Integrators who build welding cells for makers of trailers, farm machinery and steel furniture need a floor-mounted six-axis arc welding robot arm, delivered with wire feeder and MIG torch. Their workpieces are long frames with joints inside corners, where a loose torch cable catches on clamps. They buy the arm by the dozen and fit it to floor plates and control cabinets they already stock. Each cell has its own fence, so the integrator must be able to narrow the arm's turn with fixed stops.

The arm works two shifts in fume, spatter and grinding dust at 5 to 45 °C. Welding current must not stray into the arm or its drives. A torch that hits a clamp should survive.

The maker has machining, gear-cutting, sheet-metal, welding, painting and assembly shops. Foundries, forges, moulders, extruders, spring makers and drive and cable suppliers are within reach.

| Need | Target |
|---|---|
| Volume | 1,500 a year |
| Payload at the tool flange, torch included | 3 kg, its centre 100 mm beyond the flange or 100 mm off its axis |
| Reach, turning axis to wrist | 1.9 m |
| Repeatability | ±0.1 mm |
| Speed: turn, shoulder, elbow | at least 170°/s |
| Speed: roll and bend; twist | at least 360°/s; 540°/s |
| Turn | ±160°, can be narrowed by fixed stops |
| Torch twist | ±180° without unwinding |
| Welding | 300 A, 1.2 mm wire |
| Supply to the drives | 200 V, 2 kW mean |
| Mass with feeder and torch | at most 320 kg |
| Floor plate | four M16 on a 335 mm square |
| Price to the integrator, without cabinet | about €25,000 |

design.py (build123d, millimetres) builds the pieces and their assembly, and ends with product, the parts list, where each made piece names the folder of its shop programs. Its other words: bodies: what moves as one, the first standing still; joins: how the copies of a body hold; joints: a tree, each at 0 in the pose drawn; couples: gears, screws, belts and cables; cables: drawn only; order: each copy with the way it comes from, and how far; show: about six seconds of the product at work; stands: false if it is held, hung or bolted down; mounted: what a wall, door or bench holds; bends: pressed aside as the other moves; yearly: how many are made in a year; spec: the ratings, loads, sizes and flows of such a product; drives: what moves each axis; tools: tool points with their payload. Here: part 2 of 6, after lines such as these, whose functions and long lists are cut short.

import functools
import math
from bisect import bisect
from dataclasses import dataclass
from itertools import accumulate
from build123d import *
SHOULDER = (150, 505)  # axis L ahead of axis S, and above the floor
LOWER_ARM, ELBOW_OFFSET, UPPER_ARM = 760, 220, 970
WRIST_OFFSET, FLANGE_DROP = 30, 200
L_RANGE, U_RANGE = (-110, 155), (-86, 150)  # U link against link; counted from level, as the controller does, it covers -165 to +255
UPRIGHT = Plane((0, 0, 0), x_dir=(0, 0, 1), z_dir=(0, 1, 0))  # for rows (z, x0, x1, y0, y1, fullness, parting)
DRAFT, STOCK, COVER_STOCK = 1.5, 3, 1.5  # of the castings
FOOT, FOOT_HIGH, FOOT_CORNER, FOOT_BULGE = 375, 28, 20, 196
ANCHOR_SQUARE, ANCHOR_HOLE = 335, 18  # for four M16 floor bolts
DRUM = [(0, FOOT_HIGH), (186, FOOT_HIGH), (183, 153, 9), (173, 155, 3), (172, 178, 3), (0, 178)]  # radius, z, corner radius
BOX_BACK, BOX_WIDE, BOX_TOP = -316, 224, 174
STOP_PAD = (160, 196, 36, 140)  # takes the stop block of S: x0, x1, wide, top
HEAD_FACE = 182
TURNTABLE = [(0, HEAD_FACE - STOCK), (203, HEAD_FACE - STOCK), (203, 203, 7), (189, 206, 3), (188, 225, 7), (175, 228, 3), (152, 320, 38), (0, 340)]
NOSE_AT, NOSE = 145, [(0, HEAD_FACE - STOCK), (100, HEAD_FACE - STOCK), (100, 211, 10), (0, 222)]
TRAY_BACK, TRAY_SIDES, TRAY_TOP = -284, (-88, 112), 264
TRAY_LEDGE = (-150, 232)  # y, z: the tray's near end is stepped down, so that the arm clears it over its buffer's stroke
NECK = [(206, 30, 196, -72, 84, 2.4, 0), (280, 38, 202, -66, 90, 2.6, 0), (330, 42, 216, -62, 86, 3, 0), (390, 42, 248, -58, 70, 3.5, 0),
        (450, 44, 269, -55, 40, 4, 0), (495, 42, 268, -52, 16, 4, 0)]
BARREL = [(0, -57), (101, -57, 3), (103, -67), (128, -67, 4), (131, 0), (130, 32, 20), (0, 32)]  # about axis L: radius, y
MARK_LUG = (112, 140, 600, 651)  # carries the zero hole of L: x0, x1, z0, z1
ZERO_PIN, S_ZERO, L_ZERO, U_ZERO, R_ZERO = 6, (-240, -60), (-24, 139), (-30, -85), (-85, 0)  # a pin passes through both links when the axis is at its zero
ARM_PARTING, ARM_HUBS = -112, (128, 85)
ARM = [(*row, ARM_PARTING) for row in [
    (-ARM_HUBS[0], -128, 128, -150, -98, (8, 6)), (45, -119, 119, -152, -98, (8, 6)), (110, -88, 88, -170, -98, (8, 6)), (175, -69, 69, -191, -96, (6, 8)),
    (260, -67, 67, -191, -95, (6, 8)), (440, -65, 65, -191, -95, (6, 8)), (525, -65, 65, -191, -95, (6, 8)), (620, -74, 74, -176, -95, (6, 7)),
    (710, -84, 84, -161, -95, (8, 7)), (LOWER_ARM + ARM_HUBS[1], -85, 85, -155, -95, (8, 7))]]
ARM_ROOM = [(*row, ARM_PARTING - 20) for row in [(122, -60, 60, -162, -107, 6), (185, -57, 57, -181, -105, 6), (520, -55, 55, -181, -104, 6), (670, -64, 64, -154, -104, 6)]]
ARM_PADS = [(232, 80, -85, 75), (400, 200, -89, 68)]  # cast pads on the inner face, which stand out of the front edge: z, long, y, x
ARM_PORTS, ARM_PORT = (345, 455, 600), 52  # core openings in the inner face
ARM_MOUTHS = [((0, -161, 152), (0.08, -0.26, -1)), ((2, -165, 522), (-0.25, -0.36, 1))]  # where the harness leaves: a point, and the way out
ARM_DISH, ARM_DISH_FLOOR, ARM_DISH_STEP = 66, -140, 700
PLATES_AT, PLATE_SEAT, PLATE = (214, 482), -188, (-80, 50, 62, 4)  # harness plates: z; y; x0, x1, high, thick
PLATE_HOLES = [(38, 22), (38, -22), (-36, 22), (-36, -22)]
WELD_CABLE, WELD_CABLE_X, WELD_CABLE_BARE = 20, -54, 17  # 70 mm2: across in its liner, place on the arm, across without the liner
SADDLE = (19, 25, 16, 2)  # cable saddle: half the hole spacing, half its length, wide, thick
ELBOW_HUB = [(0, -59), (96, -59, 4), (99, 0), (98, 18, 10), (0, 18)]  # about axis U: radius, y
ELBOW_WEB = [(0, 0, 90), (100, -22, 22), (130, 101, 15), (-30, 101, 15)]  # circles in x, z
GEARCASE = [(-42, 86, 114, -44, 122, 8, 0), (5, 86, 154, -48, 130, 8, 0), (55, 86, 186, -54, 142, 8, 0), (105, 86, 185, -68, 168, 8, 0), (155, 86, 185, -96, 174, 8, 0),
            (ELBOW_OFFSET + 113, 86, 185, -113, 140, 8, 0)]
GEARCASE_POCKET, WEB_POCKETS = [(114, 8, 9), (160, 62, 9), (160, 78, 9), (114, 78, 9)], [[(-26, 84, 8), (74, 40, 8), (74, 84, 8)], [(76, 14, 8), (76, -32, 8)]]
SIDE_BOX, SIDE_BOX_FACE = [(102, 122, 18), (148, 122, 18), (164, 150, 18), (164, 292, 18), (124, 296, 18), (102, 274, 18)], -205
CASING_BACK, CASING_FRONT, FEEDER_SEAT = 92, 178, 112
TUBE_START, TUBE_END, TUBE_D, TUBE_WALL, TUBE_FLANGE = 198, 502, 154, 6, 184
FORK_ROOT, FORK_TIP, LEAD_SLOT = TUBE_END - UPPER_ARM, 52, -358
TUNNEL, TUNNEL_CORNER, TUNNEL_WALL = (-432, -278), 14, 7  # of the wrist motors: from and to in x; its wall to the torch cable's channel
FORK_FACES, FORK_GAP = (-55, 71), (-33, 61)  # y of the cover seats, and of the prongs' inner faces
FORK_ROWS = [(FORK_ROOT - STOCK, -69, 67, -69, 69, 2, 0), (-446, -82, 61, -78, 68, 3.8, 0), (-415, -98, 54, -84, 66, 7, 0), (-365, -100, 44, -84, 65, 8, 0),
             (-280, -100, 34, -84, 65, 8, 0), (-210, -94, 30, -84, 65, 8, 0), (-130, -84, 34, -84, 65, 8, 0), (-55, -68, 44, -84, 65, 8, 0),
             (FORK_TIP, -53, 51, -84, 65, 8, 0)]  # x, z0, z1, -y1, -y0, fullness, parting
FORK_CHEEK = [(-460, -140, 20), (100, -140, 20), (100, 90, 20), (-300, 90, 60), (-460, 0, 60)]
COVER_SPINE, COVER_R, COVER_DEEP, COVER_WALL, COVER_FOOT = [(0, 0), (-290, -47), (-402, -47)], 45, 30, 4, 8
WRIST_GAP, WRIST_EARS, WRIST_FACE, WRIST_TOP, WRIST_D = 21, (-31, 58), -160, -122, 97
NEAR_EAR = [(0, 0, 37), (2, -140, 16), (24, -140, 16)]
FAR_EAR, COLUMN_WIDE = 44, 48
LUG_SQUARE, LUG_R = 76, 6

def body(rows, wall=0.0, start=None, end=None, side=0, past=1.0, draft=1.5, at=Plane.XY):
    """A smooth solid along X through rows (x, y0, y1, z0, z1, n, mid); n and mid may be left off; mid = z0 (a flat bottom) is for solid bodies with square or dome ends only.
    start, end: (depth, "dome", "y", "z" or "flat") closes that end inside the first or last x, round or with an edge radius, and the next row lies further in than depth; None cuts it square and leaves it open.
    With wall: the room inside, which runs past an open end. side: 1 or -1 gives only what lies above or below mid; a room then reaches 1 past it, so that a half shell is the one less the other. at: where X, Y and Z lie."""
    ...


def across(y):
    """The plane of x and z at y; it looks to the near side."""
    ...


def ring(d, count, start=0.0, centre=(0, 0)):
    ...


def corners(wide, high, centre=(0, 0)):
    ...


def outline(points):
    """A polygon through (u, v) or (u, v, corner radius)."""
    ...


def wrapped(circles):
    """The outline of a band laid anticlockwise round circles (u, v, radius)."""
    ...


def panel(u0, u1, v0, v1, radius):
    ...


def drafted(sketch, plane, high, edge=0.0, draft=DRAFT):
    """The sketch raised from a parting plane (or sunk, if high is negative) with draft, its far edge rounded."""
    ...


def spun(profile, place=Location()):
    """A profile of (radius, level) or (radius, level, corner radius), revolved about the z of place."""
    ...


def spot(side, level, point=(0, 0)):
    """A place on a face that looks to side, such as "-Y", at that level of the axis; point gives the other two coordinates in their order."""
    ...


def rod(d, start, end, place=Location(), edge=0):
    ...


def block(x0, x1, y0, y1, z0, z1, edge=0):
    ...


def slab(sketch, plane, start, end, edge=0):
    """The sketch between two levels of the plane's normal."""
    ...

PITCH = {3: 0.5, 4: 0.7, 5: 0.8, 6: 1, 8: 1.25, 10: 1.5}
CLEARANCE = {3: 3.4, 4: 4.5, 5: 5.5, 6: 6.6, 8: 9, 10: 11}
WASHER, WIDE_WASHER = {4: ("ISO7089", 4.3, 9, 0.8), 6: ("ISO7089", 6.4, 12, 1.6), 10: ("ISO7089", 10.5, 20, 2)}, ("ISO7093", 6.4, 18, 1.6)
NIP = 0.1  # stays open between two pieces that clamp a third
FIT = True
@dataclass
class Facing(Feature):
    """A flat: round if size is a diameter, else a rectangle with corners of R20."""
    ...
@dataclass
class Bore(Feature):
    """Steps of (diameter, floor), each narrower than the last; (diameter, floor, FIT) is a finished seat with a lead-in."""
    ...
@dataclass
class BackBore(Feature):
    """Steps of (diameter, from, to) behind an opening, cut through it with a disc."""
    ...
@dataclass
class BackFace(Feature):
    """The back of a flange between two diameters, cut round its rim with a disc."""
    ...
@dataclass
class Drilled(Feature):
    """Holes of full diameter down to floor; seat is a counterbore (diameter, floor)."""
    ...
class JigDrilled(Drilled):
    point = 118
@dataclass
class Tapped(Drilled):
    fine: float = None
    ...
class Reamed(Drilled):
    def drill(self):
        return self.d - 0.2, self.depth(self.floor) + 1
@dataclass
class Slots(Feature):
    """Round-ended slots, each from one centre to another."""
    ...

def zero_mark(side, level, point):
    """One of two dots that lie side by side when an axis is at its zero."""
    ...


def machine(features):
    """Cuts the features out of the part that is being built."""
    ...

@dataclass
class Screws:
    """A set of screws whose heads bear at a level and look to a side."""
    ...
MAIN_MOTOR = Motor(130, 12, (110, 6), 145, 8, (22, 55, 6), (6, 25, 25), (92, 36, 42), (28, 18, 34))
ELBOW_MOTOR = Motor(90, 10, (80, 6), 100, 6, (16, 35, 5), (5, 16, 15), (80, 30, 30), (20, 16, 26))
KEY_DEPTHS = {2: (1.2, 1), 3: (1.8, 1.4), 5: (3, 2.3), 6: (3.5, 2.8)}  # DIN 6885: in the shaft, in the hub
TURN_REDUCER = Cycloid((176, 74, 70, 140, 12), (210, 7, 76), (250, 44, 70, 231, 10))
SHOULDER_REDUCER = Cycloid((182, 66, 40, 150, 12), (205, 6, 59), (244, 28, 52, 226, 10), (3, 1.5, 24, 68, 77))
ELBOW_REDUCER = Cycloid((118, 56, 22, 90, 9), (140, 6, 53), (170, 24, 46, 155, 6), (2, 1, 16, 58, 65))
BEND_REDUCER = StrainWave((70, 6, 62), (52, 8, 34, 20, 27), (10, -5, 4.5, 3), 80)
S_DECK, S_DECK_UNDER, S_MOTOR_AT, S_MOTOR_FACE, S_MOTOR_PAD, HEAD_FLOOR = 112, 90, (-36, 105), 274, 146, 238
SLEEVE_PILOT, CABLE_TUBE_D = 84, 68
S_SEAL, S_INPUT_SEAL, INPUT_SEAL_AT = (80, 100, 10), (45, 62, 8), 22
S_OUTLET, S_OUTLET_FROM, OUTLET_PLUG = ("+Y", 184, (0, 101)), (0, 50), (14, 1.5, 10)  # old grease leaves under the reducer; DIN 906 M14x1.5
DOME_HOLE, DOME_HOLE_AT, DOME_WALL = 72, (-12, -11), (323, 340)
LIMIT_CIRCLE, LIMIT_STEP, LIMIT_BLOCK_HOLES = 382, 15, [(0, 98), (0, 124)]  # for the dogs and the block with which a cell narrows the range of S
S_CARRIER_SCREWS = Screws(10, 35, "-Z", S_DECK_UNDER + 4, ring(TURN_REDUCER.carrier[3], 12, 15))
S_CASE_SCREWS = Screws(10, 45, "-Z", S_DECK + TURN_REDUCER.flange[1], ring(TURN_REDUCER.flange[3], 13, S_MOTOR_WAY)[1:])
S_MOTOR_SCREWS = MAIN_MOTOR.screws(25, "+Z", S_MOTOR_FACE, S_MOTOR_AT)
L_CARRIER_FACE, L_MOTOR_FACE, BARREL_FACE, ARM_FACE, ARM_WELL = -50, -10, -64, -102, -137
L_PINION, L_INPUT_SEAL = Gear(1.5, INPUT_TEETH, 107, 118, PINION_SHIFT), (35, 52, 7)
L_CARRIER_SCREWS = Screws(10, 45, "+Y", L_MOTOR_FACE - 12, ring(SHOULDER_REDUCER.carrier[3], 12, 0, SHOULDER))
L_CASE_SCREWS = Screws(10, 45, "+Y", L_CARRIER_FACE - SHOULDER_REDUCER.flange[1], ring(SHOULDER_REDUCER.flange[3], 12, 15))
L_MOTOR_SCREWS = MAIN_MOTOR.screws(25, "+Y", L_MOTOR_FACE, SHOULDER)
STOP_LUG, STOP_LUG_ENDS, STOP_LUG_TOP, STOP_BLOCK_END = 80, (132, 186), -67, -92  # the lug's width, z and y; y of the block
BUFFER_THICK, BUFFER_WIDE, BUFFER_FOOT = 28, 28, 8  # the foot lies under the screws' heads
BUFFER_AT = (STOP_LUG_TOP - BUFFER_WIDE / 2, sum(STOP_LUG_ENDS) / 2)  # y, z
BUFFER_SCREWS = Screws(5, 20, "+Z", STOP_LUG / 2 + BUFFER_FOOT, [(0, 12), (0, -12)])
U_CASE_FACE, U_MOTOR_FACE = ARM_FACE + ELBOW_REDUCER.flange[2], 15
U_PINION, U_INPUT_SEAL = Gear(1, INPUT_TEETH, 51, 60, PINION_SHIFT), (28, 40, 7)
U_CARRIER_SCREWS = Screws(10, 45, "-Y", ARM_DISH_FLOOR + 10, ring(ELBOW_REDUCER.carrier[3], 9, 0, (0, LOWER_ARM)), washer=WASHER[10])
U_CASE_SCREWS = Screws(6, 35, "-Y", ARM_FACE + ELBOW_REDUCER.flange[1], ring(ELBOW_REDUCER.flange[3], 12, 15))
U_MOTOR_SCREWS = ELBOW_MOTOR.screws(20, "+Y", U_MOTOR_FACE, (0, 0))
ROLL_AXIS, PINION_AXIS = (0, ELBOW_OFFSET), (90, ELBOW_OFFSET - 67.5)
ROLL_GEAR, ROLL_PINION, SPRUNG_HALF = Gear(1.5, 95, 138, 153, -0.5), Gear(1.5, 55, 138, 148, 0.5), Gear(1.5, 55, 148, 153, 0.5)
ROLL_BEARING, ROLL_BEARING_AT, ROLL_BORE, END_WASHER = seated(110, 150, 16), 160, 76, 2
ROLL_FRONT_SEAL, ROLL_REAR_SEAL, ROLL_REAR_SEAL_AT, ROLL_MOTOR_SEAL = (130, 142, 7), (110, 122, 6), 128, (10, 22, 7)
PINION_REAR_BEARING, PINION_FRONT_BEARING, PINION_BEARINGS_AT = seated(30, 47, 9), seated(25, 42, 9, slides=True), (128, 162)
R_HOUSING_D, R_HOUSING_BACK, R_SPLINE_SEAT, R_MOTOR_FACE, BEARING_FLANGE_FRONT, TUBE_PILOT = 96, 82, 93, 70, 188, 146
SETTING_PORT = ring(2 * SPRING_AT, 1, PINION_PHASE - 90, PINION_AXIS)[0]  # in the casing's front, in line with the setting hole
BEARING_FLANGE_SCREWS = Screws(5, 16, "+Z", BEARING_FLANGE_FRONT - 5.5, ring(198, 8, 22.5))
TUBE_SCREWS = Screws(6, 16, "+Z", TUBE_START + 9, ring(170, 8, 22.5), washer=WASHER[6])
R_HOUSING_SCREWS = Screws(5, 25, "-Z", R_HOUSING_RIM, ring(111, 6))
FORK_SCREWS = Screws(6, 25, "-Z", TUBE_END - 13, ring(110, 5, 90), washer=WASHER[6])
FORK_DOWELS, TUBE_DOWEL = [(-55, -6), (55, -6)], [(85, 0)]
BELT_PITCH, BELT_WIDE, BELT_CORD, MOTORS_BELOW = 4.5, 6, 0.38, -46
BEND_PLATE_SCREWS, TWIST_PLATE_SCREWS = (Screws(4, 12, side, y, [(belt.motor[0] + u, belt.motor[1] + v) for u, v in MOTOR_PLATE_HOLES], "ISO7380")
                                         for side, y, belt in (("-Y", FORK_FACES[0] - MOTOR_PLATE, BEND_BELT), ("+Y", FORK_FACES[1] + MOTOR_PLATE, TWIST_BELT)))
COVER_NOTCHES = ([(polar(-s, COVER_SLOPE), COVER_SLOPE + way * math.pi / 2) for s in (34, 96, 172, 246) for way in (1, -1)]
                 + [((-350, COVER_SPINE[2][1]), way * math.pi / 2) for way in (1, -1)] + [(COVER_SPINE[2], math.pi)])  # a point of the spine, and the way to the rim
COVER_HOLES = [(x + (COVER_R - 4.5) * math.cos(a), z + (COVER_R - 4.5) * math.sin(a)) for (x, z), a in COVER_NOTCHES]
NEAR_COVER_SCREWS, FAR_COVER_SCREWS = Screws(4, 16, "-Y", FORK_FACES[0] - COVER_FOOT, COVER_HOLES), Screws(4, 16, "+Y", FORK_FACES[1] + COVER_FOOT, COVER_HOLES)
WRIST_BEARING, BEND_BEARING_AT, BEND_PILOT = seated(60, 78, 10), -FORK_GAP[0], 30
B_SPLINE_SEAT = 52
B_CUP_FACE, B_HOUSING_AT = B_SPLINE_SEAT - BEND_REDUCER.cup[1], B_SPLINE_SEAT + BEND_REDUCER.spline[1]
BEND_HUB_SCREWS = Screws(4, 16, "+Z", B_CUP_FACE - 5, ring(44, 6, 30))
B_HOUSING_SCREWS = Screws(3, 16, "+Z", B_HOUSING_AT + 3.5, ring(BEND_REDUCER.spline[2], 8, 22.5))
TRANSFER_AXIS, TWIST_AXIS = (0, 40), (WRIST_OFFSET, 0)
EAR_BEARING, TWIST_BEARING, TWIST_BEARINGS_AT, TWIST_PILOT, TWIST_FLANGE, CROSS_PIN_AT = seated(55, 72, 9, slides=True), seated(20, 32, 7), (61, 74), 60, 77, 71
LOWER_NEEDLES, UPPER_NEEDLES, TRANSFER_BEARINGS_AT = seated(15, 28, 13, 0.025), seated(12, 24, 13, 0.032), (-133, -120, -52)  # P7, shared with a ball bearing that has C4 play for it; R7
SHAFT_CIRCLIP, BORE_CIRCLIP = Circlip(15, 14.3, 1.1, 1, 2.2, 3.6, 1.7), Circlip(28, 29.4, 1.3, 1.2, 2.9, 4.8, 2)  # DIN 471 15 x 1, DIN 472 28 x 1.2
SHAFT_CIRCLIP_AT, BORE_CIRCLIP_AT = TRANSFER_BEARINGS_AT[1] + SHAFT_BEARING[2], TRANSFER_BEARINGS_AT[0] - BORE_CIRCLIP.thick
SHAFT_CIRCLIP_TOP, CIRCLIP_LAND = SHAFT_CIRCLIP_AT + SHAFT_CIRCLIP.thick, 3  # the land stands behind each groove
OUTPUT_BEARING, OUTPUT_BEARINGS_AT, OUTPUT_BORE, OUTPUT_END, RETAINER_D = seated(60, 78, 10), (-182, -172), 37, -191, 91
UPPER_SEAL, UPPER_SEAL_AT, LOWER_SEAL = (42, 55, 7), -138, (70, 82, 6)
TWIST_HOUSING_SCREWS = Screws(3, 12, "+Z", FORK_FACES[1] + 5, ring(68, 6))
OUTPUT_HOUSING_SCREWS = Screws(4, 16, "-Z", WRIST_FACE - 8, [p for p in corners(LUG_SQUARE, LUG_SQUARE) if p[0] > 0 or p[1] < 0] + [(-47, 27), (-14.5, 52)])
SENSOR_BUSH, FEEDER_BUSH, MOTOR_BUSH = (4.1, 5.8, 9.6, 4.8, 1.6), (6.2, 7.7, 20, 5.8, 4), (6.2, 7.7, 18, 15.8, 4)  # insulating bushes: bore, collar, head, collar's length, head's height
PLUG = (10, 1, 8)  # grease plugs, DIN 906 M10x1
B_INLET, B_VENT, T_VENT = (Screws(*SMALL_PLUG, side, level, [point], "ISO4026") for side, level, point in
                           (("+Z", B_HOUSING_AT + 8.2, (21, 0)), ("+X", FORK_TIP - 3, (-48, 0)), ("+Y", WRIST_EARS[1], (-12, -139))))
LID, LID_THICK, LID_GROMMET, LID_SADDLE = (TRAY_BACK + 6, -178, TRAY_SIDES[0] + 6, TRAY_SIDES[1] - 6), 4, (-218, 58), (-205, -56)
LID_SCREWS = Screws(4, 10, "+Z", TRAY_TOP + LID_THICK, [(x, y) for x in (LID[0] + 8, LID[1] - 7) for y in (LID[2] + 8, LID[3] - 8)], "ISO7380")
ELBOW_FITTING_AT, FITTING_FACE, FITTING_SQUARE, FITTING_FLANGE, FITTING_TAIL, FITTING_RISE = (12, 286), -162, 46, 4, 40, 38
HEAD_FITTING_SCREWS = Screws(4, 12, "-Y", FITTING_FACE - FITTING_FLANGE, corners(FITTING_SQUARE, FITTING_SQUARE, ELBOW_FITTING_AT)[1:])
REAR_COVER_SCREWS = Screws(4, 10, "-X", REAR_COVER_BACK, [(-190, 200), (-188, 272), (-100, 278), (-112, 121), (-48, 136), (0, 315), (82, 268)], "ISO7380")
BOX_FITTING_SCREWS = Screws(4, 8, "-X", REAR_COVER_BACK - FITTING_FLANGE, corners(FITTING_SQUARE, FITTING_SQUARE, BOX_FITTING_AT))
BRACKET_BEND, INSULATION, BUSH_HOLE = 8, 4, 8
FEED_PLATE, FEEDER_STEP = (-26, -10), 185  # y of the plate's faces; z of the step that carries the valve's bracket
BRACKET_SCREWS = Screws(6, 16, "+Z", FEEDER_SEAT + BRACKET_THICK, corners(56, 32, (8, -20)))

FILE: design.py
FEEDER_SCREWS = Screws(6, 30, "-Z", FEEDER_SEAT - FEEDER_BUSH[4] - WIDE_WASHER[3], corners(44, 60, (-136, -14)), washer=WIDE_WASHER)
GUARD, GUARD_SIDES, GUARD_THICK = (-92, -12, FEEDER_STEP + INSULATION, 312), (-66, -31), 6  # x0, x1, z0, z1
GUARD_SCREWS = Screws(6, 30, "+Z", GUARD[2] + GUARD_THICK + FEEDER_BUSH[4] + WIDE_WASHER[3], [(-80, -45), (-59, -45)], washer=WIDE_WASHER)
VALVE_SCREWS = Screws(4, 12, "+X", GUARD[1], [(-46, 240), (-46, 264)])
PANEL, PANEL_THICK = (-107, 107, 30, 168), 4  # connector plate: y0, y1, z0, z1
PANEL_BACK = BOX_BACK - PANEL_THICK
PANEL_SCREWS = Screws(5, 12, "-X", PANEL_BACK, [(y, z) for y in (-100, 100) for z in (40, 99, 158)])
SOCKETS_AT, SOCKET_WIDE, SOCKET_HOLES_APART = [(-64, 98), (-14, 98)], 35, 32
SOCKET_SIZES = [(66, 83, 7), (52, 70, 4)]  # bulkhead housings 10 B for power and 6 B for signals, so that neither takes the other's plug: cut-out, holes apart, rows of six pins
SOCKET_SCREWS = Screws(4, 8, "-X", PANEL_BACK - 4, [p for at, (_, apart, _) in zip(SOCKETS_AT, SOCKET_SIZES) for p in corners(SOCKET_HOLES_APART, apart, at)])
WELD_SOCKET, GAS_SOCKET, FEEDER_SOCKET = ((27, 60), 22), ((54, 58), 12), ((77, 60), 16)  # place, thread
SOCKET_BUSH = (WELD_SOCKET[1] + 0.2, 26, 32, PANEL_THICK / 2 - NIP, 3)  # one on each face of the plate keeps the welding socket off it
WELD_SOCKET_FACE, WELD_SOCKET_GRIP = PANEL_BACK - SOCKET_BUSH[4], PANEL_THICK + 2 * SOCKET_BUSH[4]
BOARD_AT, BOARD, BOARD_STAND, BATTERY_AT, BATTERY_PLAY = (50, 136), (68, 32, 1.6), 8, (50, 95), 0.5
BOARD_HOLES, BOARD_HOLE = [(-29, 0), (29, 0)], 3.2


# ---------------------------------------------------------------- castings
# Each is its outer body with machining stock, less the rooms that its cores leave, less what is machined.

def grease_port(side, level, point, floor):
    return [Tapped("grease port", side, level + 4 * int(side[0] + "1"), [point], PLUG[0], level - 10 * int(side[0] + "1"), (15, level), PLUG[1]),
            Drilled("grease way", side, level, [point], PLUG[0] - PLUG[1], floor)]


def small_port(plug, floor, above=0):
    level = plug.level + above
    return [Drilled("grease way", plug.side, level, plug.points, plug.size - PITCH[plug.size], floor), plug.tapped("grease port", level)]


def motor_seat(motor, seal, side, face, centre, *last):
    way = -int(side[0] + "1")
    return Bore("motor pilot and seal seat", side, face, centre, [(motor.pilot[0], face + way * (motor.pilot[1] + 1), FIT), (seal[1], face + way * (INPUT_SEAL_AT + seal[2]), FIT), *last])


def shifted(screws, side, centre=(0, 0), way=1):
    """A screw set of a turned piece, as its casting sees it."""
    return Screws(screws.size, screws.length, side, way * screws.level, [(centre[0] + u, centre[1] + v) for u, v in screws.points], screws.standard)


def carrier_dowel(reducer, centre=(0, 0)):
    return [(centre[0] + reducer.carrier[3] / 2 - 17, centre[1])]


GREASE = {"head near": ("-Y", -186, (0, 213), -90), "head far": ("+Y", 176, (S_MOTOR_AT[0], 240), 120), "shoulder": ("-Y", -149, (0, 0), -133),
          "shoulder vent": ("+Z", SHOULDER[1] + 126, (SHOULDER[0] + 13, L_CARRIER_FACE + 6.5), SHOULDER[1] + 14),
          "elbow": ("-Y", ARM_DISH_FLOOR + 1, (0, LOWER_ARM), -98), "elbow vent": ("+Y", U_MOTOR_FACE - 1, (0, -55), -36), "roll": ("+Y", 172, (147, PINION_AXIS[1]), 134),
          "roll vent": ("+Z", 330, (147, 0), 287), "wrist": ("+Z", 41, TRANSFER_AXIS, 18),
          "roll drain": ("+X", CASING_FRONT + 3, SETTING_PORT, SPRUNG_HALF.end + 2)}  # the pinion's setting pin is drawn out through it


@functools.cache
def base_outer():
    parting = Plane.XY.offset(FOOT_HIGH)
    with BuildSketch() as foot:
        RectangleRounded(FOOT, FOOT, FOOT_CORNER)
        Circle(FOOT_BULGE)
        fillet([v for v in foot.vertices() if math.hypot(v.X, v.Y) < FOOT_BULGE + 1], 40)
    box = panel(BOX_BACK - 5.8, -100, -BOX_WIDE / 2, BOX_WIDE / 2, 10)
    x0, x1, wide, top = STOP_PAD
    with BuildPart() as base:
        add(drafted(foot.sketch, parting, -FOOT_HIGH - STOCK))
        add(spun(DRUM, Rot(0, 0, 180)))
        add(drafted(box, parting, BOX_TOP - FOOT_HIGH, 5))
        add(drafted(box, parting, -6))
        add(drafted(panel(x0, x1, -wide / 2, wide / 2, 10), parting, top - FOOT_HIGH, 4))
        add(spun([(0, S_DECK + 7), (100, S_DECK + 7), (104, S_DECK, 4), (155, S_DECK, 10), (158, 180), (0, 180)]), mode=Mode.SUBTRACT)  # the reducer's well
    return base.part


@functools.cache
def base_room():
    """Under the deck and in the connector box"""
    with BuildPart() as room:
        add(spun([(0, -8), (150, -8), (150, FOOT_HIGH - 4, 5), (168, FOOT_HIGH + 6, 8), (167, S_DECK_UNDER, 12), (0, S_DECK_UNDER)]))
        add(block(BOX_BACK - 20, -178, -92, 92, 40, 158, 8))
        add(block(-215, -110, -80, 84, 36, S_DECK_UNDER - 2, 8))
    return room.part


BASE_CUTS = [
    Facing("foot", "-Z", 0, (0, 0), (2 * FOOT_BULGE + 10,) * 2),
    Drilled("anchor holes", "-Z", 0, corners(ANCHOR_SQUARE, ANCHOR_SQUARE), ANCHOR_HOLE, FOOT_HIGH + 1),
    Reamed("floor dowels", "-Z", 0, [(-130, -170), (-130, 170)], 16, FOOT_HIGH + 1),
    Reamed("front dowel", "-Z", 0, [(172, -122)], 12, FOOT_HIGH + 1),
    S_CARRIER_SCREWS.passing("carrier screws", S_DECK + 7, S_DECK_UNDER - 1),
    Facing("deck", "+Z", S_DECK + 4, (0, 0), 212),
    Bore("carrier pilot and tube seat", "+Z", S_DECK + 4, (0, 0), [(TURN_REDUCER.carrier[0], S_DECK, FIT), (CABLE_TUBE_D, S_DECK_UNDER + 6, FIT), (CABLE_TUBE_D - 4, S_DECK_UNDER - 1)]),
    Reamed("carrier dowel", "+Z", S_DECK, carrier_dowel(TURN_REDUCER), 8, S_DECK - 10),
    *[Bore("anchor spot face", "+Z", FOOT_HIGH, p, [(32, FOOT_HIGH - 1.5)]) for p in corners(ANCHOR_SQUARE, ANCHOR_SQUARE)],
    Facing("connector face", "-X", BOX_BACK, (0, 98), (BOX_WIDE + 20, 176), 8),
    PANEL_SCREWS.tapped("plate screws", BOX_BACK),
    Drilled("grease way", "+Z", S_DECK, [S_OUTLET_FROM], 8, S_OUTLET[2][1]),
    Reamed("zero hole", "+Z", BOX_TOP, [S_ZERO], ZERO_PIN, BOX_TOP - 8),
]
BASE_JIG_CUTS = [
    JigDrilled("grease way", *S_OUTLET[:2], S_OUTLET[2:], OUTLET_PLUG[0] - OUTLET_PLUG[1], S_OUTLET_FROM[1] - 2),
    Tapped("grease outlet", *S_OUTLET[:2], S_OUTLET[2:], OUTLET_PLUG[0], S_OUTLET[1] - 13, fine=OUTLET_PLUG[1]),
    Tapped("stop block screws", "+X", STOP_PAD[1] - 2, LIMIT_BLOCK_HOLES, 10, STOP_PAD[1] - 20),
]


def make_base():
    with BuildPart() as base:
        add(base_outer())
        add(base_room(), mode=Mode.SUBTRACT)
        machine(BASE_CUTS + BASE_JIG_CUTS)
    return base.part


def stop_block():
    """Each flank lies parallel to a buffer at that end of the range, where its draft leaves 2 between them. It stands on the dome, clear of the cable's hole"""
    face, inner, outer = STOP_LUG / 2 + BUFFER_THICK, STOP_LUG_ENDS[0] - 4, STOP_LUG_ENDS[1] + 2
    rear, front = ([(Pos(SHOULDER[0], 0, SHOULDER[1]) * Rot(0, end, 0) * Pos(way * x, 0, z)).position for x, z in ((face, inner), (face, outer), (face + STOP_LUG, outer))] for end, way in zip(L_RANGE, (-1, 1)))
    with BuildPart() as stop:
        add(drafted(outline([(p.X, p.Z, 6) for p in front + rear[::-1]]), across(0), -STOP_BLOCK_END, 2))
        add(block(-40, 46, -50, 20, 260, 420, 5), mode=Mode.SUBTRACT)
    return stop.part


@functools.cache
def head_outer():
    (x, y), half, (u, v) = S_MOTOR_AT, S_MOTOR_PAD / 2, ELBOW_FITTING_AT
    with BuildPart() as head:
        add(spun(TURNTABLE, Rot(0, 0, 180)))
        add(spun(NOSE, Pos(NOSE_AT, 0) * Rot(0, 0, 180)))
        for side in TRAY_SIDES:  # cable tray
            add(drafted(panel(TRAY_BACK, -90, HEAD_FACE + 1, TRAY_TOP + 7, 12), across(0), -side, 7))
        add(drafted(panel(TRAY_BACK, -90, HEAD_FACE + 1, TRAY_LEDGE[1] + 3, 12), across(0), -TRAY_LEDGE[0], 7))
        add(drafted(panel(x - half - 2, x + half + 2, 190, S_MOTOR_FACE + 12, 12), across(0), -y - half, 5))  # motor pad
        add(drafted(panel(u - 36, u + 36, v - 36, v + 36, 12), across(-80), STOCK - FITTING_FACE - 80, 3))  # boss of the harness elbow
        add(body(NECK, at=UPRIGHT))
        add(spun(BARREL, spot("+Y", 0, SHOULDER) * Rot(0, 0, 90)))
        for high in (22, -10):
            add(drafted(panel(*MARK_LUG, 7), across(0), high, 4))
        add(stop_block())
        add(spun([(0, L_MOTOR_FACE + STOCK), (94, L_MOTOR_FACE + STOCK, 5), (99, 110), (0, 110)], spot("+Y", 0, SHOULDER)), mode=Mode.SUBTRACT)  # the motor's dish
    return head.part


def motor_well():
    (x, y), half = S_MOTOR_AT, S_MOTOR_PAD / 2
    return block(x - half - 9, x + half + 5, y - half - 3, 215, S_MOTOR_FACE + STOCK, 350, 5) + rod(52, 194, 290, Pos(x, y), 3)


@functools.cache
def head_room():
    """The cable room in the dome, the neck and the tray"""
    (x, y), half = S_MOTOR_AT, S_MOTOR_PAD / 2
    with BuildPart() as room:
        add(spun([(0, HEAD_FLOOR), (158, HEAD_FLOOR, 6), (140, 310, 14), (0, 324)], Rot(0, 0, 110)))
        add([block(x - half - 18, x + half + 14, y - half + 4, 200, HEAD_FLOOR + 15, 340, 8), rod(92, 200, 270, Pos(x, y)), block(x - 20, x + 20, y, 200, 200, 270)], mode=Mode.SUBTRACT)
        add([block(56, 200, side - 8, side + 8, 200, 340, 6) for side in (-58, 58)], mode=Mode.SUBTRACT)  # ribs under the neck
        add(block(64, 178, -44, 46, 250, 372, 24))
        add(block(62, 212, -37, 41, 340, 397, 20))
        add(rod(DOME_HOLE, 300, 350, Pos(DOME_HOLE_AT)))
        add(block(TRAY_BACK + 20, -192, TRAY_SIDES[0] + 20, TRAY_SIDES[1] - 20, 197, TRAY_TOP + 20, 8))
        add(block(-215, -120, TRAY_SIDES[0] + 12, TRAY_SIDES[1] - 12, 199, TRAY_TOP - 14, 6) - rod(372, 190, 270))
        add(block(TRAY_BACK + 22, -150, TRAY_LEDGE[0] + 14, TRAY_SIDES[0] + 40, 200, TRAY_LEDGE[1] - 12, 6) - rod(380, 190, 270))
        add(block(-230, -110, -44, 30, HEAD_FLOOR - 10, TRAY_TOP - 7, 6))
    return room.part


def gear_room():
    """The centre gear's room, and a lightening groove round it; a rib carries the grease way across the groove"""
    rib = block(-11, 11, -180, -130, 200, 235, 5)
    return spun([(0, HEAD_FACE - 12), (166, HEAD_FACE - 12), (164, 220, 8), (144, 220, 8), (142, HEAD_FACE - 8), (93, HEAD_FACE - 8), (92, 216, 5), (40, 216), (39, HEAD_FLOOR + 2), (0, HEAD_FLOOR + 2)]) - rib


HEAD_CUTS = [
    Facing("underside", "-Z", HEAD_FACE, (20, 0), (460, 420)),
    Bore("case pilot, gear room and seal seat", "-Z", HEAD_FACE, (0, 0), [(TURN_REDUCER.case[0], HEAD_FACE + 7, FIT), (192, 219), (S_SEAL[1], 230, FIT), (86, HEAD_FLOOR + 1)]),
    S_CASE_SCREWS.tapped("case screws", HEAD_FACE),
    Tapped("limit dog screws", "-Z", HEAD_FACE, ring(LIMIT_CIRCLE, 360 // LIMIT_STEP, LIMIT_STEP / 2), 8, HEAD_FACE + 11),
    Reamed("zero hole of S, which drains the tray", "-Z", HEAD_FACE + 1, [S_ZERO], ZERO_PIN, 198),
    Facing("motor pad", "+Z", S_MOTOR_FACE, S_MOTOR_AT, (136, 136), 5),
    motor_seat(MAIN_MOTOR, S_INPUT_SEAL, "+Z", S_MOTOR_FACE, S_MOTOR_AT),
    S_MOTOR_SCREWS.tapped("motor screws", S_MOTOR_FACE),
    Facing("lid seat", "+Z", TRAY_TOP, (LID[1] - 62, sum(TRAY_SIDES) / 2), (128, 310), 8),
    LID_SCREWS.tapped("lid screws", TRAY_TOP),
    Facing("barrel", "-Y", BARREL_FACE, SHOULDER, 266, 5),
    Bore("carrier pilot", "-Y", BARREL_FACE, SHOULDER, [(212, L_CARRIER_FACE - 4), (SHOULDER_REDUCER.carrier[0], L_CARRIER_FACE, FIT)]),
    Reamed("carrier dowel", "-Y", L_CARRIER_FACE, carrier_dowel(SHOULDER_REDUCER, SHOULDER), 8, L_CARRIER_FACE + 10),
    Facing("elbow seat", "-Y", FITTING_FACE, ELBOW_FITTING_AT, (80, 80), 12),
    Bore("harness hole", "-Y", FITTING_FACE, ELBOW_FITTING_AT, [(FITTING_TAIL + 2, -118)]),
    HEAD_FITTING_SCREWS.tapped("elbow screws", FITTING_FACE),
    *grease_port(*GREASE["head near"]),
    Facing("motor seat", "+Y", L_MOTOR_FACE, SHOULDER, 172),
    motor_seat(MAIN_MOTOR, L_INPUT_SEAL, "+Y", L_MOTOR_FACE, SHOULDER, (40, L_CARRIER_FACE - 1)),
    L_CARRIER_SCREWS.passing("carrier screws", L_CARRIER_FACE, L_MOTOR_FACE),
    L_MOTOR_SCREWS.tapped("motor screws", L_MOTOR_FACE),
    *grease_port(*GREASE["head far"]),
    *grease_port(*GREASE["shoulder vent"]),
    Reamed("zero hole of L", "+Y", 10, [(SHOULDER[0] + L_ZERO[0], SHOULDER[1] + L_ZERO[1])], ZERO_PIN, -23),
]


def make_turning_head():
    with BuildPart() as head:
        add(head_outer())
        for room in (head_room(), gear_room(), motor_well()):
            add(room, mode=Mode.SUBTRACT)
        machine(HEAD_CUTS)
    return head.part


@functools.cache
def arm_outer():
    dish = wrapped([(0, LOWER_ARM, ARM_DISH), (-44, ARM_DISH_STEP + 12, 19), (44, ARM_DISH_STEP + 12, 19)])
    with BuildPart() as arm:
        add(body(ARM, start=(ARM_HUBS[0], "z"), end=(ARM_HUBS[1], "z"), at=UPRIGHT))
        for z, long, y, x in ARM_PADS:
            add(Part() + [drafted(panel(-38, x, z - long / 2, z + long / 2, 12), across(ARM_PARTING), high, 4) for high in (ARM_PARTING - y, 8)])
        add(drafted(panel(-STOP_LUG / 2 - 7, STOP_LUG / 2 + 7, STOP_LUG_ENDS[0] - 1, STOP_LUG_ENDS[1] + 1, 5), across(ARM_PARTING), ARM_PARTING - STOP_LUG_TOP, 2))
        add(drafted(dish, across(ARM_DISH_FLOOR - 30), -30, 5, 6), mode=Mode.SUBTRACT)
        add(spun([(0, ARM_WELL), (91, ARM_WELL, 6), (94, -90), (0, -90)], spot("+Y", 0)), mode=Mode.SUBTRACT)  # room for the crank gears
    return arm.part


def arm_openings():
    """Where the arm's core comes out: the harness mouths, the windows under the plates, and the ports."""
    mouths = [Plane(at, x_dir=Vector(0, 1, 0).cross(Vector(way)), z_dir=way).location * block(-29, 29, -25, 25, -45, 135, 16) for at, way in ARM_MOUTHS]
    windows = [slab(panel(-26, 26, z - 16, z + long, 10), across(0), 165, 200) for z, long in zip(PLATES_AT, (16, 64))]
    return mouths + windows + [rod(ARM_PORT, -120, -80, spot("+Y", 0, (0, z))) for z in ARM_PORTS]


@functools.cache
def arm_room():
    return body(ARM_ROOM, start=(12, "flat"), end=(12, "flat"), at=UPRIGHT) - block(-80, 80, -118, -90, STOP_LUG_ENDS[0] - 30, STOP_LUG_ENDS[1] + 12, 6)  # the wall is thicker under the stop lug


PLATE_SCREWS = Screws(4, 10, "-Y", PLATE_SEAT - PLATE[3], [(u, z + v) for z in PLATES_AT for u, v in PLATE_HOLES], "ISO7380")
ARM_CUTS = [
    Facing("shoulder face", "+Y", ARM_FACE, (0, 0), 262, 5),
    Bore("case pilot", "+Y", ARM_FACE, (0, 0), [(SHOULDER_REDUCER.case[0], ARM_FACE - 8, FIT)]),
    L_CASE_SCREWS.tapped("case screws", ARM_FACE),
    Facing("elbow face", "+Y", ARM_FACE + 4, (0, LOWER_ARM), 180),
    Bore("carrier pilot", "+Y", ARM_FACE + 4, (0, LOWER_ARM), [(ELBOW_REDUCER.carrier[0], ARM_FACE, FIT)]),
    Reamed("carrier dowel", "+Y", ARM_FACE, carrier_dowel(ELBOW_REDUCER, (0, LOWER_ARM)), 8, ARM_FACE - 10),
    *[Facing("plate seat", "-Y", PLATE_SEAT, (0, z), (170, PLATE[2] + 4)) for z in PLATES_AT],
    Tapped("plate screws", "-Y", PLATE_SEAT, PLATE_SCREWS.points, PLATE_SCREWS.size, PLATE_SEAT + 13),
    Drilled("room for the saddle screws' tips", "-Y", PLATE_SEAT, [(WELD_CABLE_X + SADDLE[0], z) for z in PLATES_AT], 6, PLATE_SEAT + 2),
    U_CARRIER_SCREWS.passing("carrier screws", ARM_FACE, ARM_DISH_FLOOR - 1),
    Slots("buffer seats", "+Y", STOP_LUG_TOP, [[(way * (STOP_LUG / 2 + 7), z) for z in STOP_LUG_ENDS] for way in (1, -1)], 14, STOP_LUG_TOP - BUFFER_WIDE - 0.5),
    Reamed("zero hole of L", "+Y", STOP_LUG_TOP, [L_ZERO], ZERO_PIN, STOP_LUG_TOP - 10),
    Drilled("way for the zero pin", "-Y", -167, [(U_ZERO[0], LOWER_ARM + U_ZERO[1])], 8.5, -115),
    Reamed("zero hole of U", "+Y", -95, [(U_ZERO[0], LOWER_ARM + U_ZERO[1])], ZERO_PIN, -116),
    *[cut for port in ("shoulder", "elbow") for cut in grease_port(*GREASE[port])],
]
ARM_JIG_CUTS = [shifted(BUFFER_SCREWS, side, BUFFER_AT, way).tapped("buffer screws", way * STOP_LUG / 2) for side, way in (("+X", 1), ("-X", -1))]


def make_lower_arm():
    with BuildPart() as arm:
        add(arm_outer())
        for room in (arm_room(), *arm_openings()):
            add(room, mode=Mode.SUBTRACT, clean=False)
        machine(ARM_CUTS + ARM_JIG_CUTS)
    return arm.part


@functools.cache
def casing_outer():
    with BuildPart() as casing:
        add(body(GEARCASE, start=(8, "flat"), end=(GEARCASE[-1][0] - ELBOW_OFFSET, "y"), at=UPRIGHT))
        add(drafted(wrapped(SIDE_BOX), across(0), -SIDE_BOX_FACE, 10))
        for high in (52, -13):
            add(drafted(wrapped(ELBOW_WEB), across(0), high, 8))
        add(spun(ELBOW_HUB, spot("+Y", 0)))
        add(drafted(wrapped(GEARCASE_POCKET), across(170), 196, 3), mode=Mode.SUBTRACT)  # pockets from the far side
        for pocket in WEB_POCKETS:
            add(drafted(wrapped(pocket), across(22), 42, 3), mode=Mode.SUBTRACT)
        add(spun([(0, -70), (58.5, -70), (57, -22, 6), (0, -22)], spot("+Y", 0)), mode=Mode.SUBTRACT)  # room for the crank gears
    return casing.part


def rear_outline(grow):
    """The cable room behind the roll shaft and in the side box, in y and z; grown, it is the cover."""
    with BuildSketch() as sketch:
        with Locations(ROLL_AXIS):
            Circle(86 + grow)
        split(bisect_by=Plane.XZ.offset(-126), keep=Keep.BOTTOM)
        add(outline([(-183 - grow, 124 - grow, 10), (-122 + grow, 124 - grow, 10), (-104 + grow, 146 - grow), (0, 146 - grow), (0, 268 + grow), (-183 - grow, 268 + grow, 14)]))
        with Locations(PINION_AXIS):
            Circle(72 - grow / 2, mode=Mode.SUBTRACT)
        fillet([v for v in sketch.vertices() if abs(math.dist((v.X, v.Y), PINION_AXIS) - 72 + grow / 2) < 0.01 and math.dist((v.X, v.Y), ROLL_AXIS) > 85], 8)
    return sketch.sketch


@functools.cache
def casing_room():
    """Cable room and the cored bores of the roll drive"""
    with BuildPart() as room:
        add(slab(rear_outline(0), Plane.YZ, CASING_BACK - 16, 122))
        fillet(room.faces().sort_by(Axis.X)[-1].edges(), 4)
        add(block(CASING_BACK + 14, 164, -195, -116, 126, 282, 12))
        for hollow in ((102, 158, -54, 30, 97, 140), (104, 157, -125, -40, 118, 146), (107, 156, -135, -80, 128, 284), (103, 124, -100, -4, 120, 165), (106, 121, 50, 110, 226, 262)):
            add(block(*hollow, 7))
        add(slab(wrapped([(106, 234, 26), (86, 274, 17)]), Plane.YZ, CASING_BACK + 13, 158, 7))
        add(spun([(0, 110), (54, 110), (54, 138), (68, 138), (68, CASING_FRONT + 14), (0, CASING_FRONT + 14)], spot("+X", 0, ROLL_AXIS)))
        add(rod(R_HOUSING_D - 2 * STOCK, CASING_BACK - 16, 154, spot("+X", 0, PINION_AXIS), 4))
    return room.part

CASING_CUTS = [
    Facing("rear face", "-X", CASING_BACK, (-18, 238), (400, 228), 9),
    Facing("fitting corner", "-X", CASING_BACK, (-146, 122), (142, 64), 9),
    Facing("housing seat", "-X", CASING_BACK, PINION_AXIS, 130, 9),
    Bore("housing and bearing seats", "-X", CASING_BACK, PINION_AXIS, [(R_HOUSING_D, 156, FIT), (68, PINION_BEARINGS_AT[1]), (PINION_FRONT_BEARING[1], PINION_BEARINGS_AT[1] + 9, FIT), (36, 173)]),
    shifted(R_HOUSING_SCREWS, "-X", PINION_AXIS).tapped("housing screws", CASING_BACK),
    REAR_COVER_SCREWS.tapped("cover screws", CASING_BACK),
    Drilled("room for a gland screw's tip", "-X", CASING_BACK, BOX_FITTING_SCREWS.points[2:3], 6, CASING_BACK + 2),
    Facing("front face", "+X", CASING_FRONT, ROLL_AXIS, 230, 9),
    Bore("bearing and seal seats", "+X", CASING_FRONT, ROLL_AXIS, [(ROLL_BEARING[1], ROLL_BEARING_AT, FIT), (ROLL_GEAR.tip + 1, 135), (ROLL_REAR_SEAL[1], ROLL_REAR_SEAL_AT, FIT), (114, 121)]),
    shifted(BEARING_FLANGE_SCREWS, "+X", ROLL_AXIS).tapped("flange screws", CASING_FRONT),
    Facing("reducer face", "-Y", U_CASE_FACE, (0, 0), 200),
    Bore("case pilot and gear room", "-Y", U_CASE_FACE, (0, 0), [(ELBOW_REDUCER.case[0], U_CASE_FACE + 8, FIT), (122, U_CASE_FACE + 24)]),
    U_CASE_SCREWS.tapped("case screws", U_CASE_FACE),
    Reamed("zero hole of U", "-Y", U_CASE_FACE, [U_ZERO], ZERO_PIN, U_CASE_FACE + 8),
    Facing("motor seat", "+Y", U_MOTOR_FACE, (0, 0), 132),
    motor_seat(ELBOW_MOTOR, U_INPUT_SEAL, "+Y", U_MOTOR_FACE, (0, 0), (32, U_CASE_FACE + 23)),
    U_MOTOR_SCREWS.tapped("motor screws", U_MOTOR_FACE),
    *[cut for port in ("elbow vent", "roll", "roll vent", "roll drain") for cut in grease_port(*GREASE[port])],
    Facing("bracket seat", "+Z", FEEDER_SEAT, (2, -20), (108, 110), 5),
    BRACKET_SCREWS.tapped("bracket screws", FEEDER_SEAT),
]


def make_elbow_casing():
    with BuildPart() as casing:
        add(casing_outer())
        add(casing_room(), mode=Mode.SUBTRACT, clean=False)
        machine(CASING_CUTS)
    return casing.part


def tube_outer():
    r, start, end = TUBE_D / 2, TUBE_START - STOCK, TUBE_END + STOCK
    return spun([(0, start - 4), (TUBE_FLANGE / 2, start + 1), (TUBE_FLANGE / 2, TUBE_START + 10, 2), (r, TUBE_START + 18, 10), (r, end - 7, 8), (r - 6, end - 1), (0, end + 3)])


def tube_room():
    r, start, end = TUBE_D / 2 - TUBE_WALL, TUBE_START - 10, TUBE_END + 10
    return spun([(0, start), (r - 1, start), (r - 1, TUBE_START + 14), (r, TUBE_START + 24), (r, TUBE_END - 14, 6), (40, TUBE_END - 14), (40, end), (0, end)])


TUBE_CUTS = [
    Facing("flange face", "-Z", TUBE_START, (0, 0), TUBE_FLANGE + 8),
    Bore("pilot", "-Z", TUBE_START, (0, 0), [(TUBE_PILOT, TUBE_START + 4, FIT)]),
    BackFace("seat of the screw heads", "-Z", TUBE_SCREWS.seat, (0, 0), (TUBE_D + 3, TUBE_FLANGE), 12),
    Drilled("flange screws", "-Z", TUBE_START, TUBE_SCREWS.points, CLEARANCE[6], TUBE_SCREWS.seat + 1),
    Reamed("dowel", "-Z", TUBE_START, TUBE_DOWEL, 5, TUBE_SCREWS.seat + 1),
    Reamed("zero hole", "-Z", TUBE_START, [R_ZERO], ZERO_PIN, TUBE_SCREWS.seat + 1),
    Facing("fork face", "+Z", TUBE_END, (0, 0), TUBE_D + 8),
    BackBore("seat of the screw heads", "+Z", TUBE_END, (0, 0), 80, [(124, FORK_SCREWS.seat, FORK_SCREWS.seat - 6)]),
    Drilled("fork screws", "+Z", TUBE_END, FORK_SCREWS.points, CLEARANCE[6], FORK_SCREWS.seat - 3),
    Reamed("dowels", "+Z", TUBE_END, FORK_DOWELS, 6, TUBE_END - 8),
]


def make_extension_tube():
    with BuildPart() as tube:
        add(tube_outer())
        add(tube_room(), mode=Mode.SUBTRACT)
        machine(TUBE_CUTS)
    return tube.part


@functools.cache
def fork_outer():
    with BuildPart() as fork:
        add(body(FORK_ROWS, end=(FORK_TIP, "z"), at=Plane.XZ))
        for y, way in zip(FORK_FACES, (-1, 1)):  # flat cheeks for the covers, running out into the round root
            add(drafted(outline(FORK_CHEEK), across(y + 18 * way), 16 * way, 0, 30), mode=Mode.SUBTRACT)
    return fork.part


def lead_slot(grow=0.0):
    """The motor leads' way, wide enough for their plugs"""
    return panel(LEAD_SLOT - 5 - grow, LEAD_SLOT + 5 + grow, -34 - grow, 50 + grow, 4 + grow)


def root_bore():
    """Its floor rises round the motors' tunnel, and keeps fume and spatter from the motors and belts"""
    back, floor = TUNNEL[0] - TUNNEL_WALL, LEAD_SEAL_AT + TUNNEL_WALL
    side = outline([(FORK_ROOT - 20, -50), (back, -50), (back, floor, TUNNEL_CORNER + TUNNEL_WALL), (-400, floor), (-400, 50), (FORK_ROOT - 20, 50)])
    with BuildPart() as bore:
        add([drafted(side, across(0), high) for high in (45, -45)])
        add(rod(78, FORK_ROOT - 14, -408, spot("+X", 0)), mode=Mode.INTERSECT)
        fillet(bore.faces().sort_by(SortBy.AREA)[-1].edges().filter_by(GeomType.LINE, reverse=True), 6)
    return bore.part


@functools.cache
def fork_room():
    """The torch cable's channel, which opens upward and then between the prongs."""
    side = outline([(-425, -16, 8), (-264, -16, 10), (-252, -86, 10), (-132, -72, 4), (-132, -115, 8), (85, -115, 8), (85, 80, 8), (-362, 80, 8), (-362, 32, 4), (-425, 32, 8)])
    plan = outline([(-440, -44), (-160, -44, 30), (-115, FORK_GAP[0], 30), (100, FORK_GAP[0]), (100, 70), (-440, 70)])
    with BuildPart() as room:
        for y in (-43, FORK_GAP[1]):
            add(drafted(side, across(0), -y, 3.5))
        add(slab(plan, Plane.XY, -130, 100), mode=Mode.INTERSECT)
        add(root_bore())
        add(slab(lead_slot(), Plane.XY, -30, -8))
    return room.part


def motor_tunnel():
    """Across the fork's root, for both wrist motors"""
    return slab(panel(*TUNNEL, MOTORS_BELOW - 24, MOTORS_BELOW + 24, TUNNEL_CORNER), across(0), -FORK_FACES[1] - 8, 8 - FORK_FACES[0])


FORK_CUTS = [
    *[Facing("cover seat", side, y, *area, 12) for side, y in zip(("-Y", "+Y"), FORK_FACES) for area in (((-128, -25), (400, 180)), ((-366, -60), (170, 120)))],
    Bore("reducer seat", "-Y", FORK_FACES[0], (0, 0), [(BEND_REDUCER.spline[0], -B_SPLINE_SEAT, FIT), (55, FORK_GAP[0] + 1)]),
    BackBore("bearing seat", "-Y", FORK_FACES[0], (0, 0), 55, [(72, -B_CUP_FACE, 1 - B_CUP_FACE), (WRIST_BEARING[1], 1 - B_CUP_FACE, FORK_GAP[0] + 1)]),
    Tapped("reducer screws", "-Y", -B_SPLINE_SEAT, B_HOUSING_SCREWS.points, 3, 1.5 - B_CUP_FACE),
    Bore("housing seat", "+Y", FORK_FACES[1], (0, 0), [(TWIST_PILOT, FORK_GAP[1] - 1, FIT)]),
    Tapped("housing screws", "+Y", FORK_FACES[1], TWIST_HOUSING_SCREWS.points, 3, FORK_GAP[1] - 1.5),
    *[Tapped("cover and plate screws", screws.side, y, COVER_HOLES + screws.points, 4, y + depth)
      for screws, y, depth in zip((BEND_PLATE_SCREWS, TWIST_PLATE_SCREWS), FORK_FACES, (14, -12))],
    Facing("root face", "-X", FORK_ROOT, (0, 0), 156),
    Tapped("root screws", "-X", FORK_ROOT, FORK_SCREWS.points, 6, FORK_ROOT + 15),
    Reamed("dowels", "-X", FORK_ROOT, FORK_DOWELS, 6, FORK_ROOT + 9),
]
FORK_JIG_CUTS = [*small_port(B_VENT, 26, 1), zero_mark("+X", FORK_TIP - 2.5, (FORK_GAP[1] + 3, 0))]


def make_fork():
    with BuildPart() as fork:
        add(fork_outer())
        for room in (fork_room(), motor_tunnel()):
            add(room, mode=Mode.SUBTRACT, clean=False)
        machine(FORK_CUTS + FORK_JIG_CUTS)
    return fork.part


def cover_outline(inset=0.0):
    with BuildSketch() as sketch:
        with BuildLine():
            FilletPolyline(*COVER_SPINE, radius=400)
            offset(amount=COVER_R - inset)
        make_face()
    return sketch.sketch


def cover_room(way):
    seat, boss = FORK_FACES[way > 0], spun([(0, -3), (8.2, -3), (9.2, COVER_DEEP), (0, COVER_DEEP)])
    with BuildPart() as room:
        add(drafted(cover_outline(COVER_WALL), across(seat - COVER_STOCK * way), -way * (COVER_DEEP + COVER_STOCK - COVER_WALL), 6, 2))
        add([spot("+Y" if way > 0 else "-Y", seat, p) * boss for p in COVER_HOLES], mode=Mode.SUBTRACT)
    return room.part


@functools.cache
def cover_casting(way):
    """The near (-1) or far (1) belt cover as cast, with a notch for each screw."""
    seat = FORK_FACES[way > 0]
    with BuildPart() as cover:
        add(drafted(cover_outline(), across(seat - COVER_STOCK * way), -way * (COVER_DEEP + COVER_STOCK), 10, 2))
        add(cover_room(way), mode=Mode.SUBTRACT)
        notches = [wrapped([(x, z, 5.4), (x + 9 * math.cos(a), z + 9 * math.sin(a), 7)]) for (x, z), (_, a) in zip(COVER_HOLES, COVER_NOTCHES)]
        add([drafted(notch, across(seat + way * (COVER_DEEP + 1)), way * (COVER_DEEP - COVER_FOOT), 0, 2) for notch in notches], mode=Mode.SUBTRACT)
    return cover.part


def cover_cuts(way):
    seat, screws = FORK_FACES[way > 0], FAR_COVER_SCREWS if way > 0 else NEAR_COVER_SCREWS
    return [Facing("sealing face", "-Y" if way > 0 else "+Y", seat, (-200, -23), (510, 150), 2), Drilled("screws", screws.side, screws.level + way, COVER_HOLES, CLEARANCE[4], seat - 0.5 * way, (9, screws.level))]


def belt_cover(way):
    with BuildPart() as cover:
        add(cover_casting(way))
        machine(cover_cuts(way))
    return cover.part


def make_bend_cover():
    return belt_cover(-1)


def make_twist_cover():
    return belt_cover(1)


@functools.cache
def wrist_outer():
    (near, far), foot, r, half = WRIST_EARS, WRIST_FACE - STOCK, WRIST_D / 2, LUG_SQUARE / 2 + LUG_R
    with BuildSketch() as column:
        Circle(FAR_EAR)
        add(panel(-COLUMN_WIDE / 2, COLUMN_WIDE / 2, foot - 12, 0, 6))
        fillet([v for v in column.vertices() if -FAR_EAR < v.Y < -10], 40)
    with BuildPart() as wrist:
        add(spun([(0, foot - 12), (r, foot - 12), (r, WRIST_TOP - 12, 20), (r - 5, WRIST_TOP - 1, 4), (0, WRIST_TOP + 5)], Pos(TWIST_AXIS) * Rot(0, 0, 130)))
        add(drafted(wrapped(NEAR_EAR), across(0), 2 - near, 3))
        add(drafted(column.sketch, across(0), -far - 2, 3))
        for way in (1, -1):  # lugs for the output housing
            add(drafted(panel(WRIST_OFFSET - half - 1, WRIST_OFFSET + half + 1, foot - 14, WRIST_FACE + 16, 7), across(0), way * half, 5))
        split(bisect_by=Plane.XY.offset(foot))
    return wrist.part


@functools.cache
def wrist_room():
    """The torch cable's way between the ears and down the twist axis."""
    with BuildPart() as room:
        for way in (1, -1):
            add(drafted(panel(-65, 95, WRIST_TOP - 2, 62, 8), across(0), way * WRIST_GAP, 5))
        add(spun([(0, WRIST_FACE - 8), (36, WRIST_FACE - 8), (35, -148), (23, -148), (23, WRIST_TOP + 8, 4), (0, WRIST_TOP + 8)], Pos(TWIST_AXIS)))
    return room.part


WRIST_CUTS = [
    Facing("housing face", "-Z", WRIST_FACE, (26, 5), (124, 128)),
    Bore("retainer, gear and seal seats", "-Z", WRIST_FACE, TWIST_AXIS, [(RETAINER_D, WRIST_FACE + 2, FIT), (88, -145), (UPPER_SEAL[1], UPPER_SEAL_AT, FIT)]),
    Bore("transfer shaft", "-Z", WRIST_FACE, TRANSFER_AXIS, [(29.5, BORE_CIRCLIP_AT - CIRCLIP_LAND), (LOWER_NEEDLES[1], SHAFT_CIRCLIP_AT, FIT), (25.5, TRANSFER_BEARINGS_AT[2] - 6),
                                                             (UPPER_NEEDLES[1], TRANSFER_BEARINGS_AT[2] + 13, FIT), (23.5, TRANSFER_BEARINGS_AT[2] + 14), (17, -17)]),
    BackBore("circlip groove", "-Z", WRIST_FACE, TRANSFER_AXIS, BORE_CIRCLIP.d, [(BORE_CIRCLIP.root, BORE_CIRCLIP_AT, BORE_CIRCLIP_AT + BORE_CIRCLIP.wide)]),
    shifted(OUTPUT_HOUSING_SCREWS, "-Z", TWIST_AXIS).tapped("housing screws", WRIST_FACE),
    Facing("far ear", "+Y", WRIST_EARS[1], (0, -60), (110, 230), 3),
    Bore("bearing seat and bevel room", "+Y", WRIST_EARS[1], (0, 0), [(EAR_BEARING[1], WRIST_EARS[1] - 9, FIT), (66, WRIST_EARS[1] - 11), (44, 24.5)]),
    Facing("near ear", "-Y", WRIST_EARS[0], (0, -25), (100, 160), 3),
    Bore("hub pilot", "-Y", WRIST_EARS[0], (0, 0), [(BEND_PILOT, WRIST_EARS[0] + 2.5, FIT)]),
    Tapped("hub screws", "-Y", WRIST_EARS[0], BEND_HUB_SCREWS.points, 4, 2 - WRIST_GAP),
    *grease_port(*GREASE["wrist"]),
    *small_port(T_VENT, TRANSFER_AXIS[1] + 2),
]
WRIST_JIG_CUTS = [zero_mark("+X", FAR_EAR - 1, (WRIST_EARS[1] - 4, 0))]


def make_wrist_body():
    with BuildPart() as wrist:
        add(wrist_outer())
        add(wrist_room(), mode=Mode.SUBTRACT)
        machine(WRIST_CUTS + WRIST_JIG_CUTS)
    return wrist.part


# ---------------------------------------------------------------- turned pieces

def turned(blank, cuts=(), teeth=None, keyway=None):
    """Revolves the blank, then cuts teeth, keyway (bore, wide, from, to) and holes."""
    with BuildPart() as piece:
        revolve(blank.section(), Axis.Z)
        if blank.recess:
            add(rod(*blank.recess), mode=Mode.SUBTRACT)
        if blank.groove:
            add(make_sleeve(2 * blank.groove[0], *blank.groove), mode=Mode.SUBTRACT)
        if teeth:
            extrude(teeth.gaps(), teeth.end - teeth.start, dir=(0, 0, 1), mode=Mode.SUBTRACT)
        if keyway:
            bore, wide, start, end = keyway
            add(block(0, bore / 2 + KEY_DEPTHS[wide][1], -wide / 2, wide / 2, start, end), mode=Mode.SUBTRACT)
        machine(cuts)
    return piece.part


def keyseat(shaft, key, side="+X"):
    wide, long, start = key
    return Slots("keyseat", side, shaft / 2, [((0, start + wide / 2), (0, start + long - wide / 2))], wide, shaft / 2 - KEY_DEPTHS[wide][0])
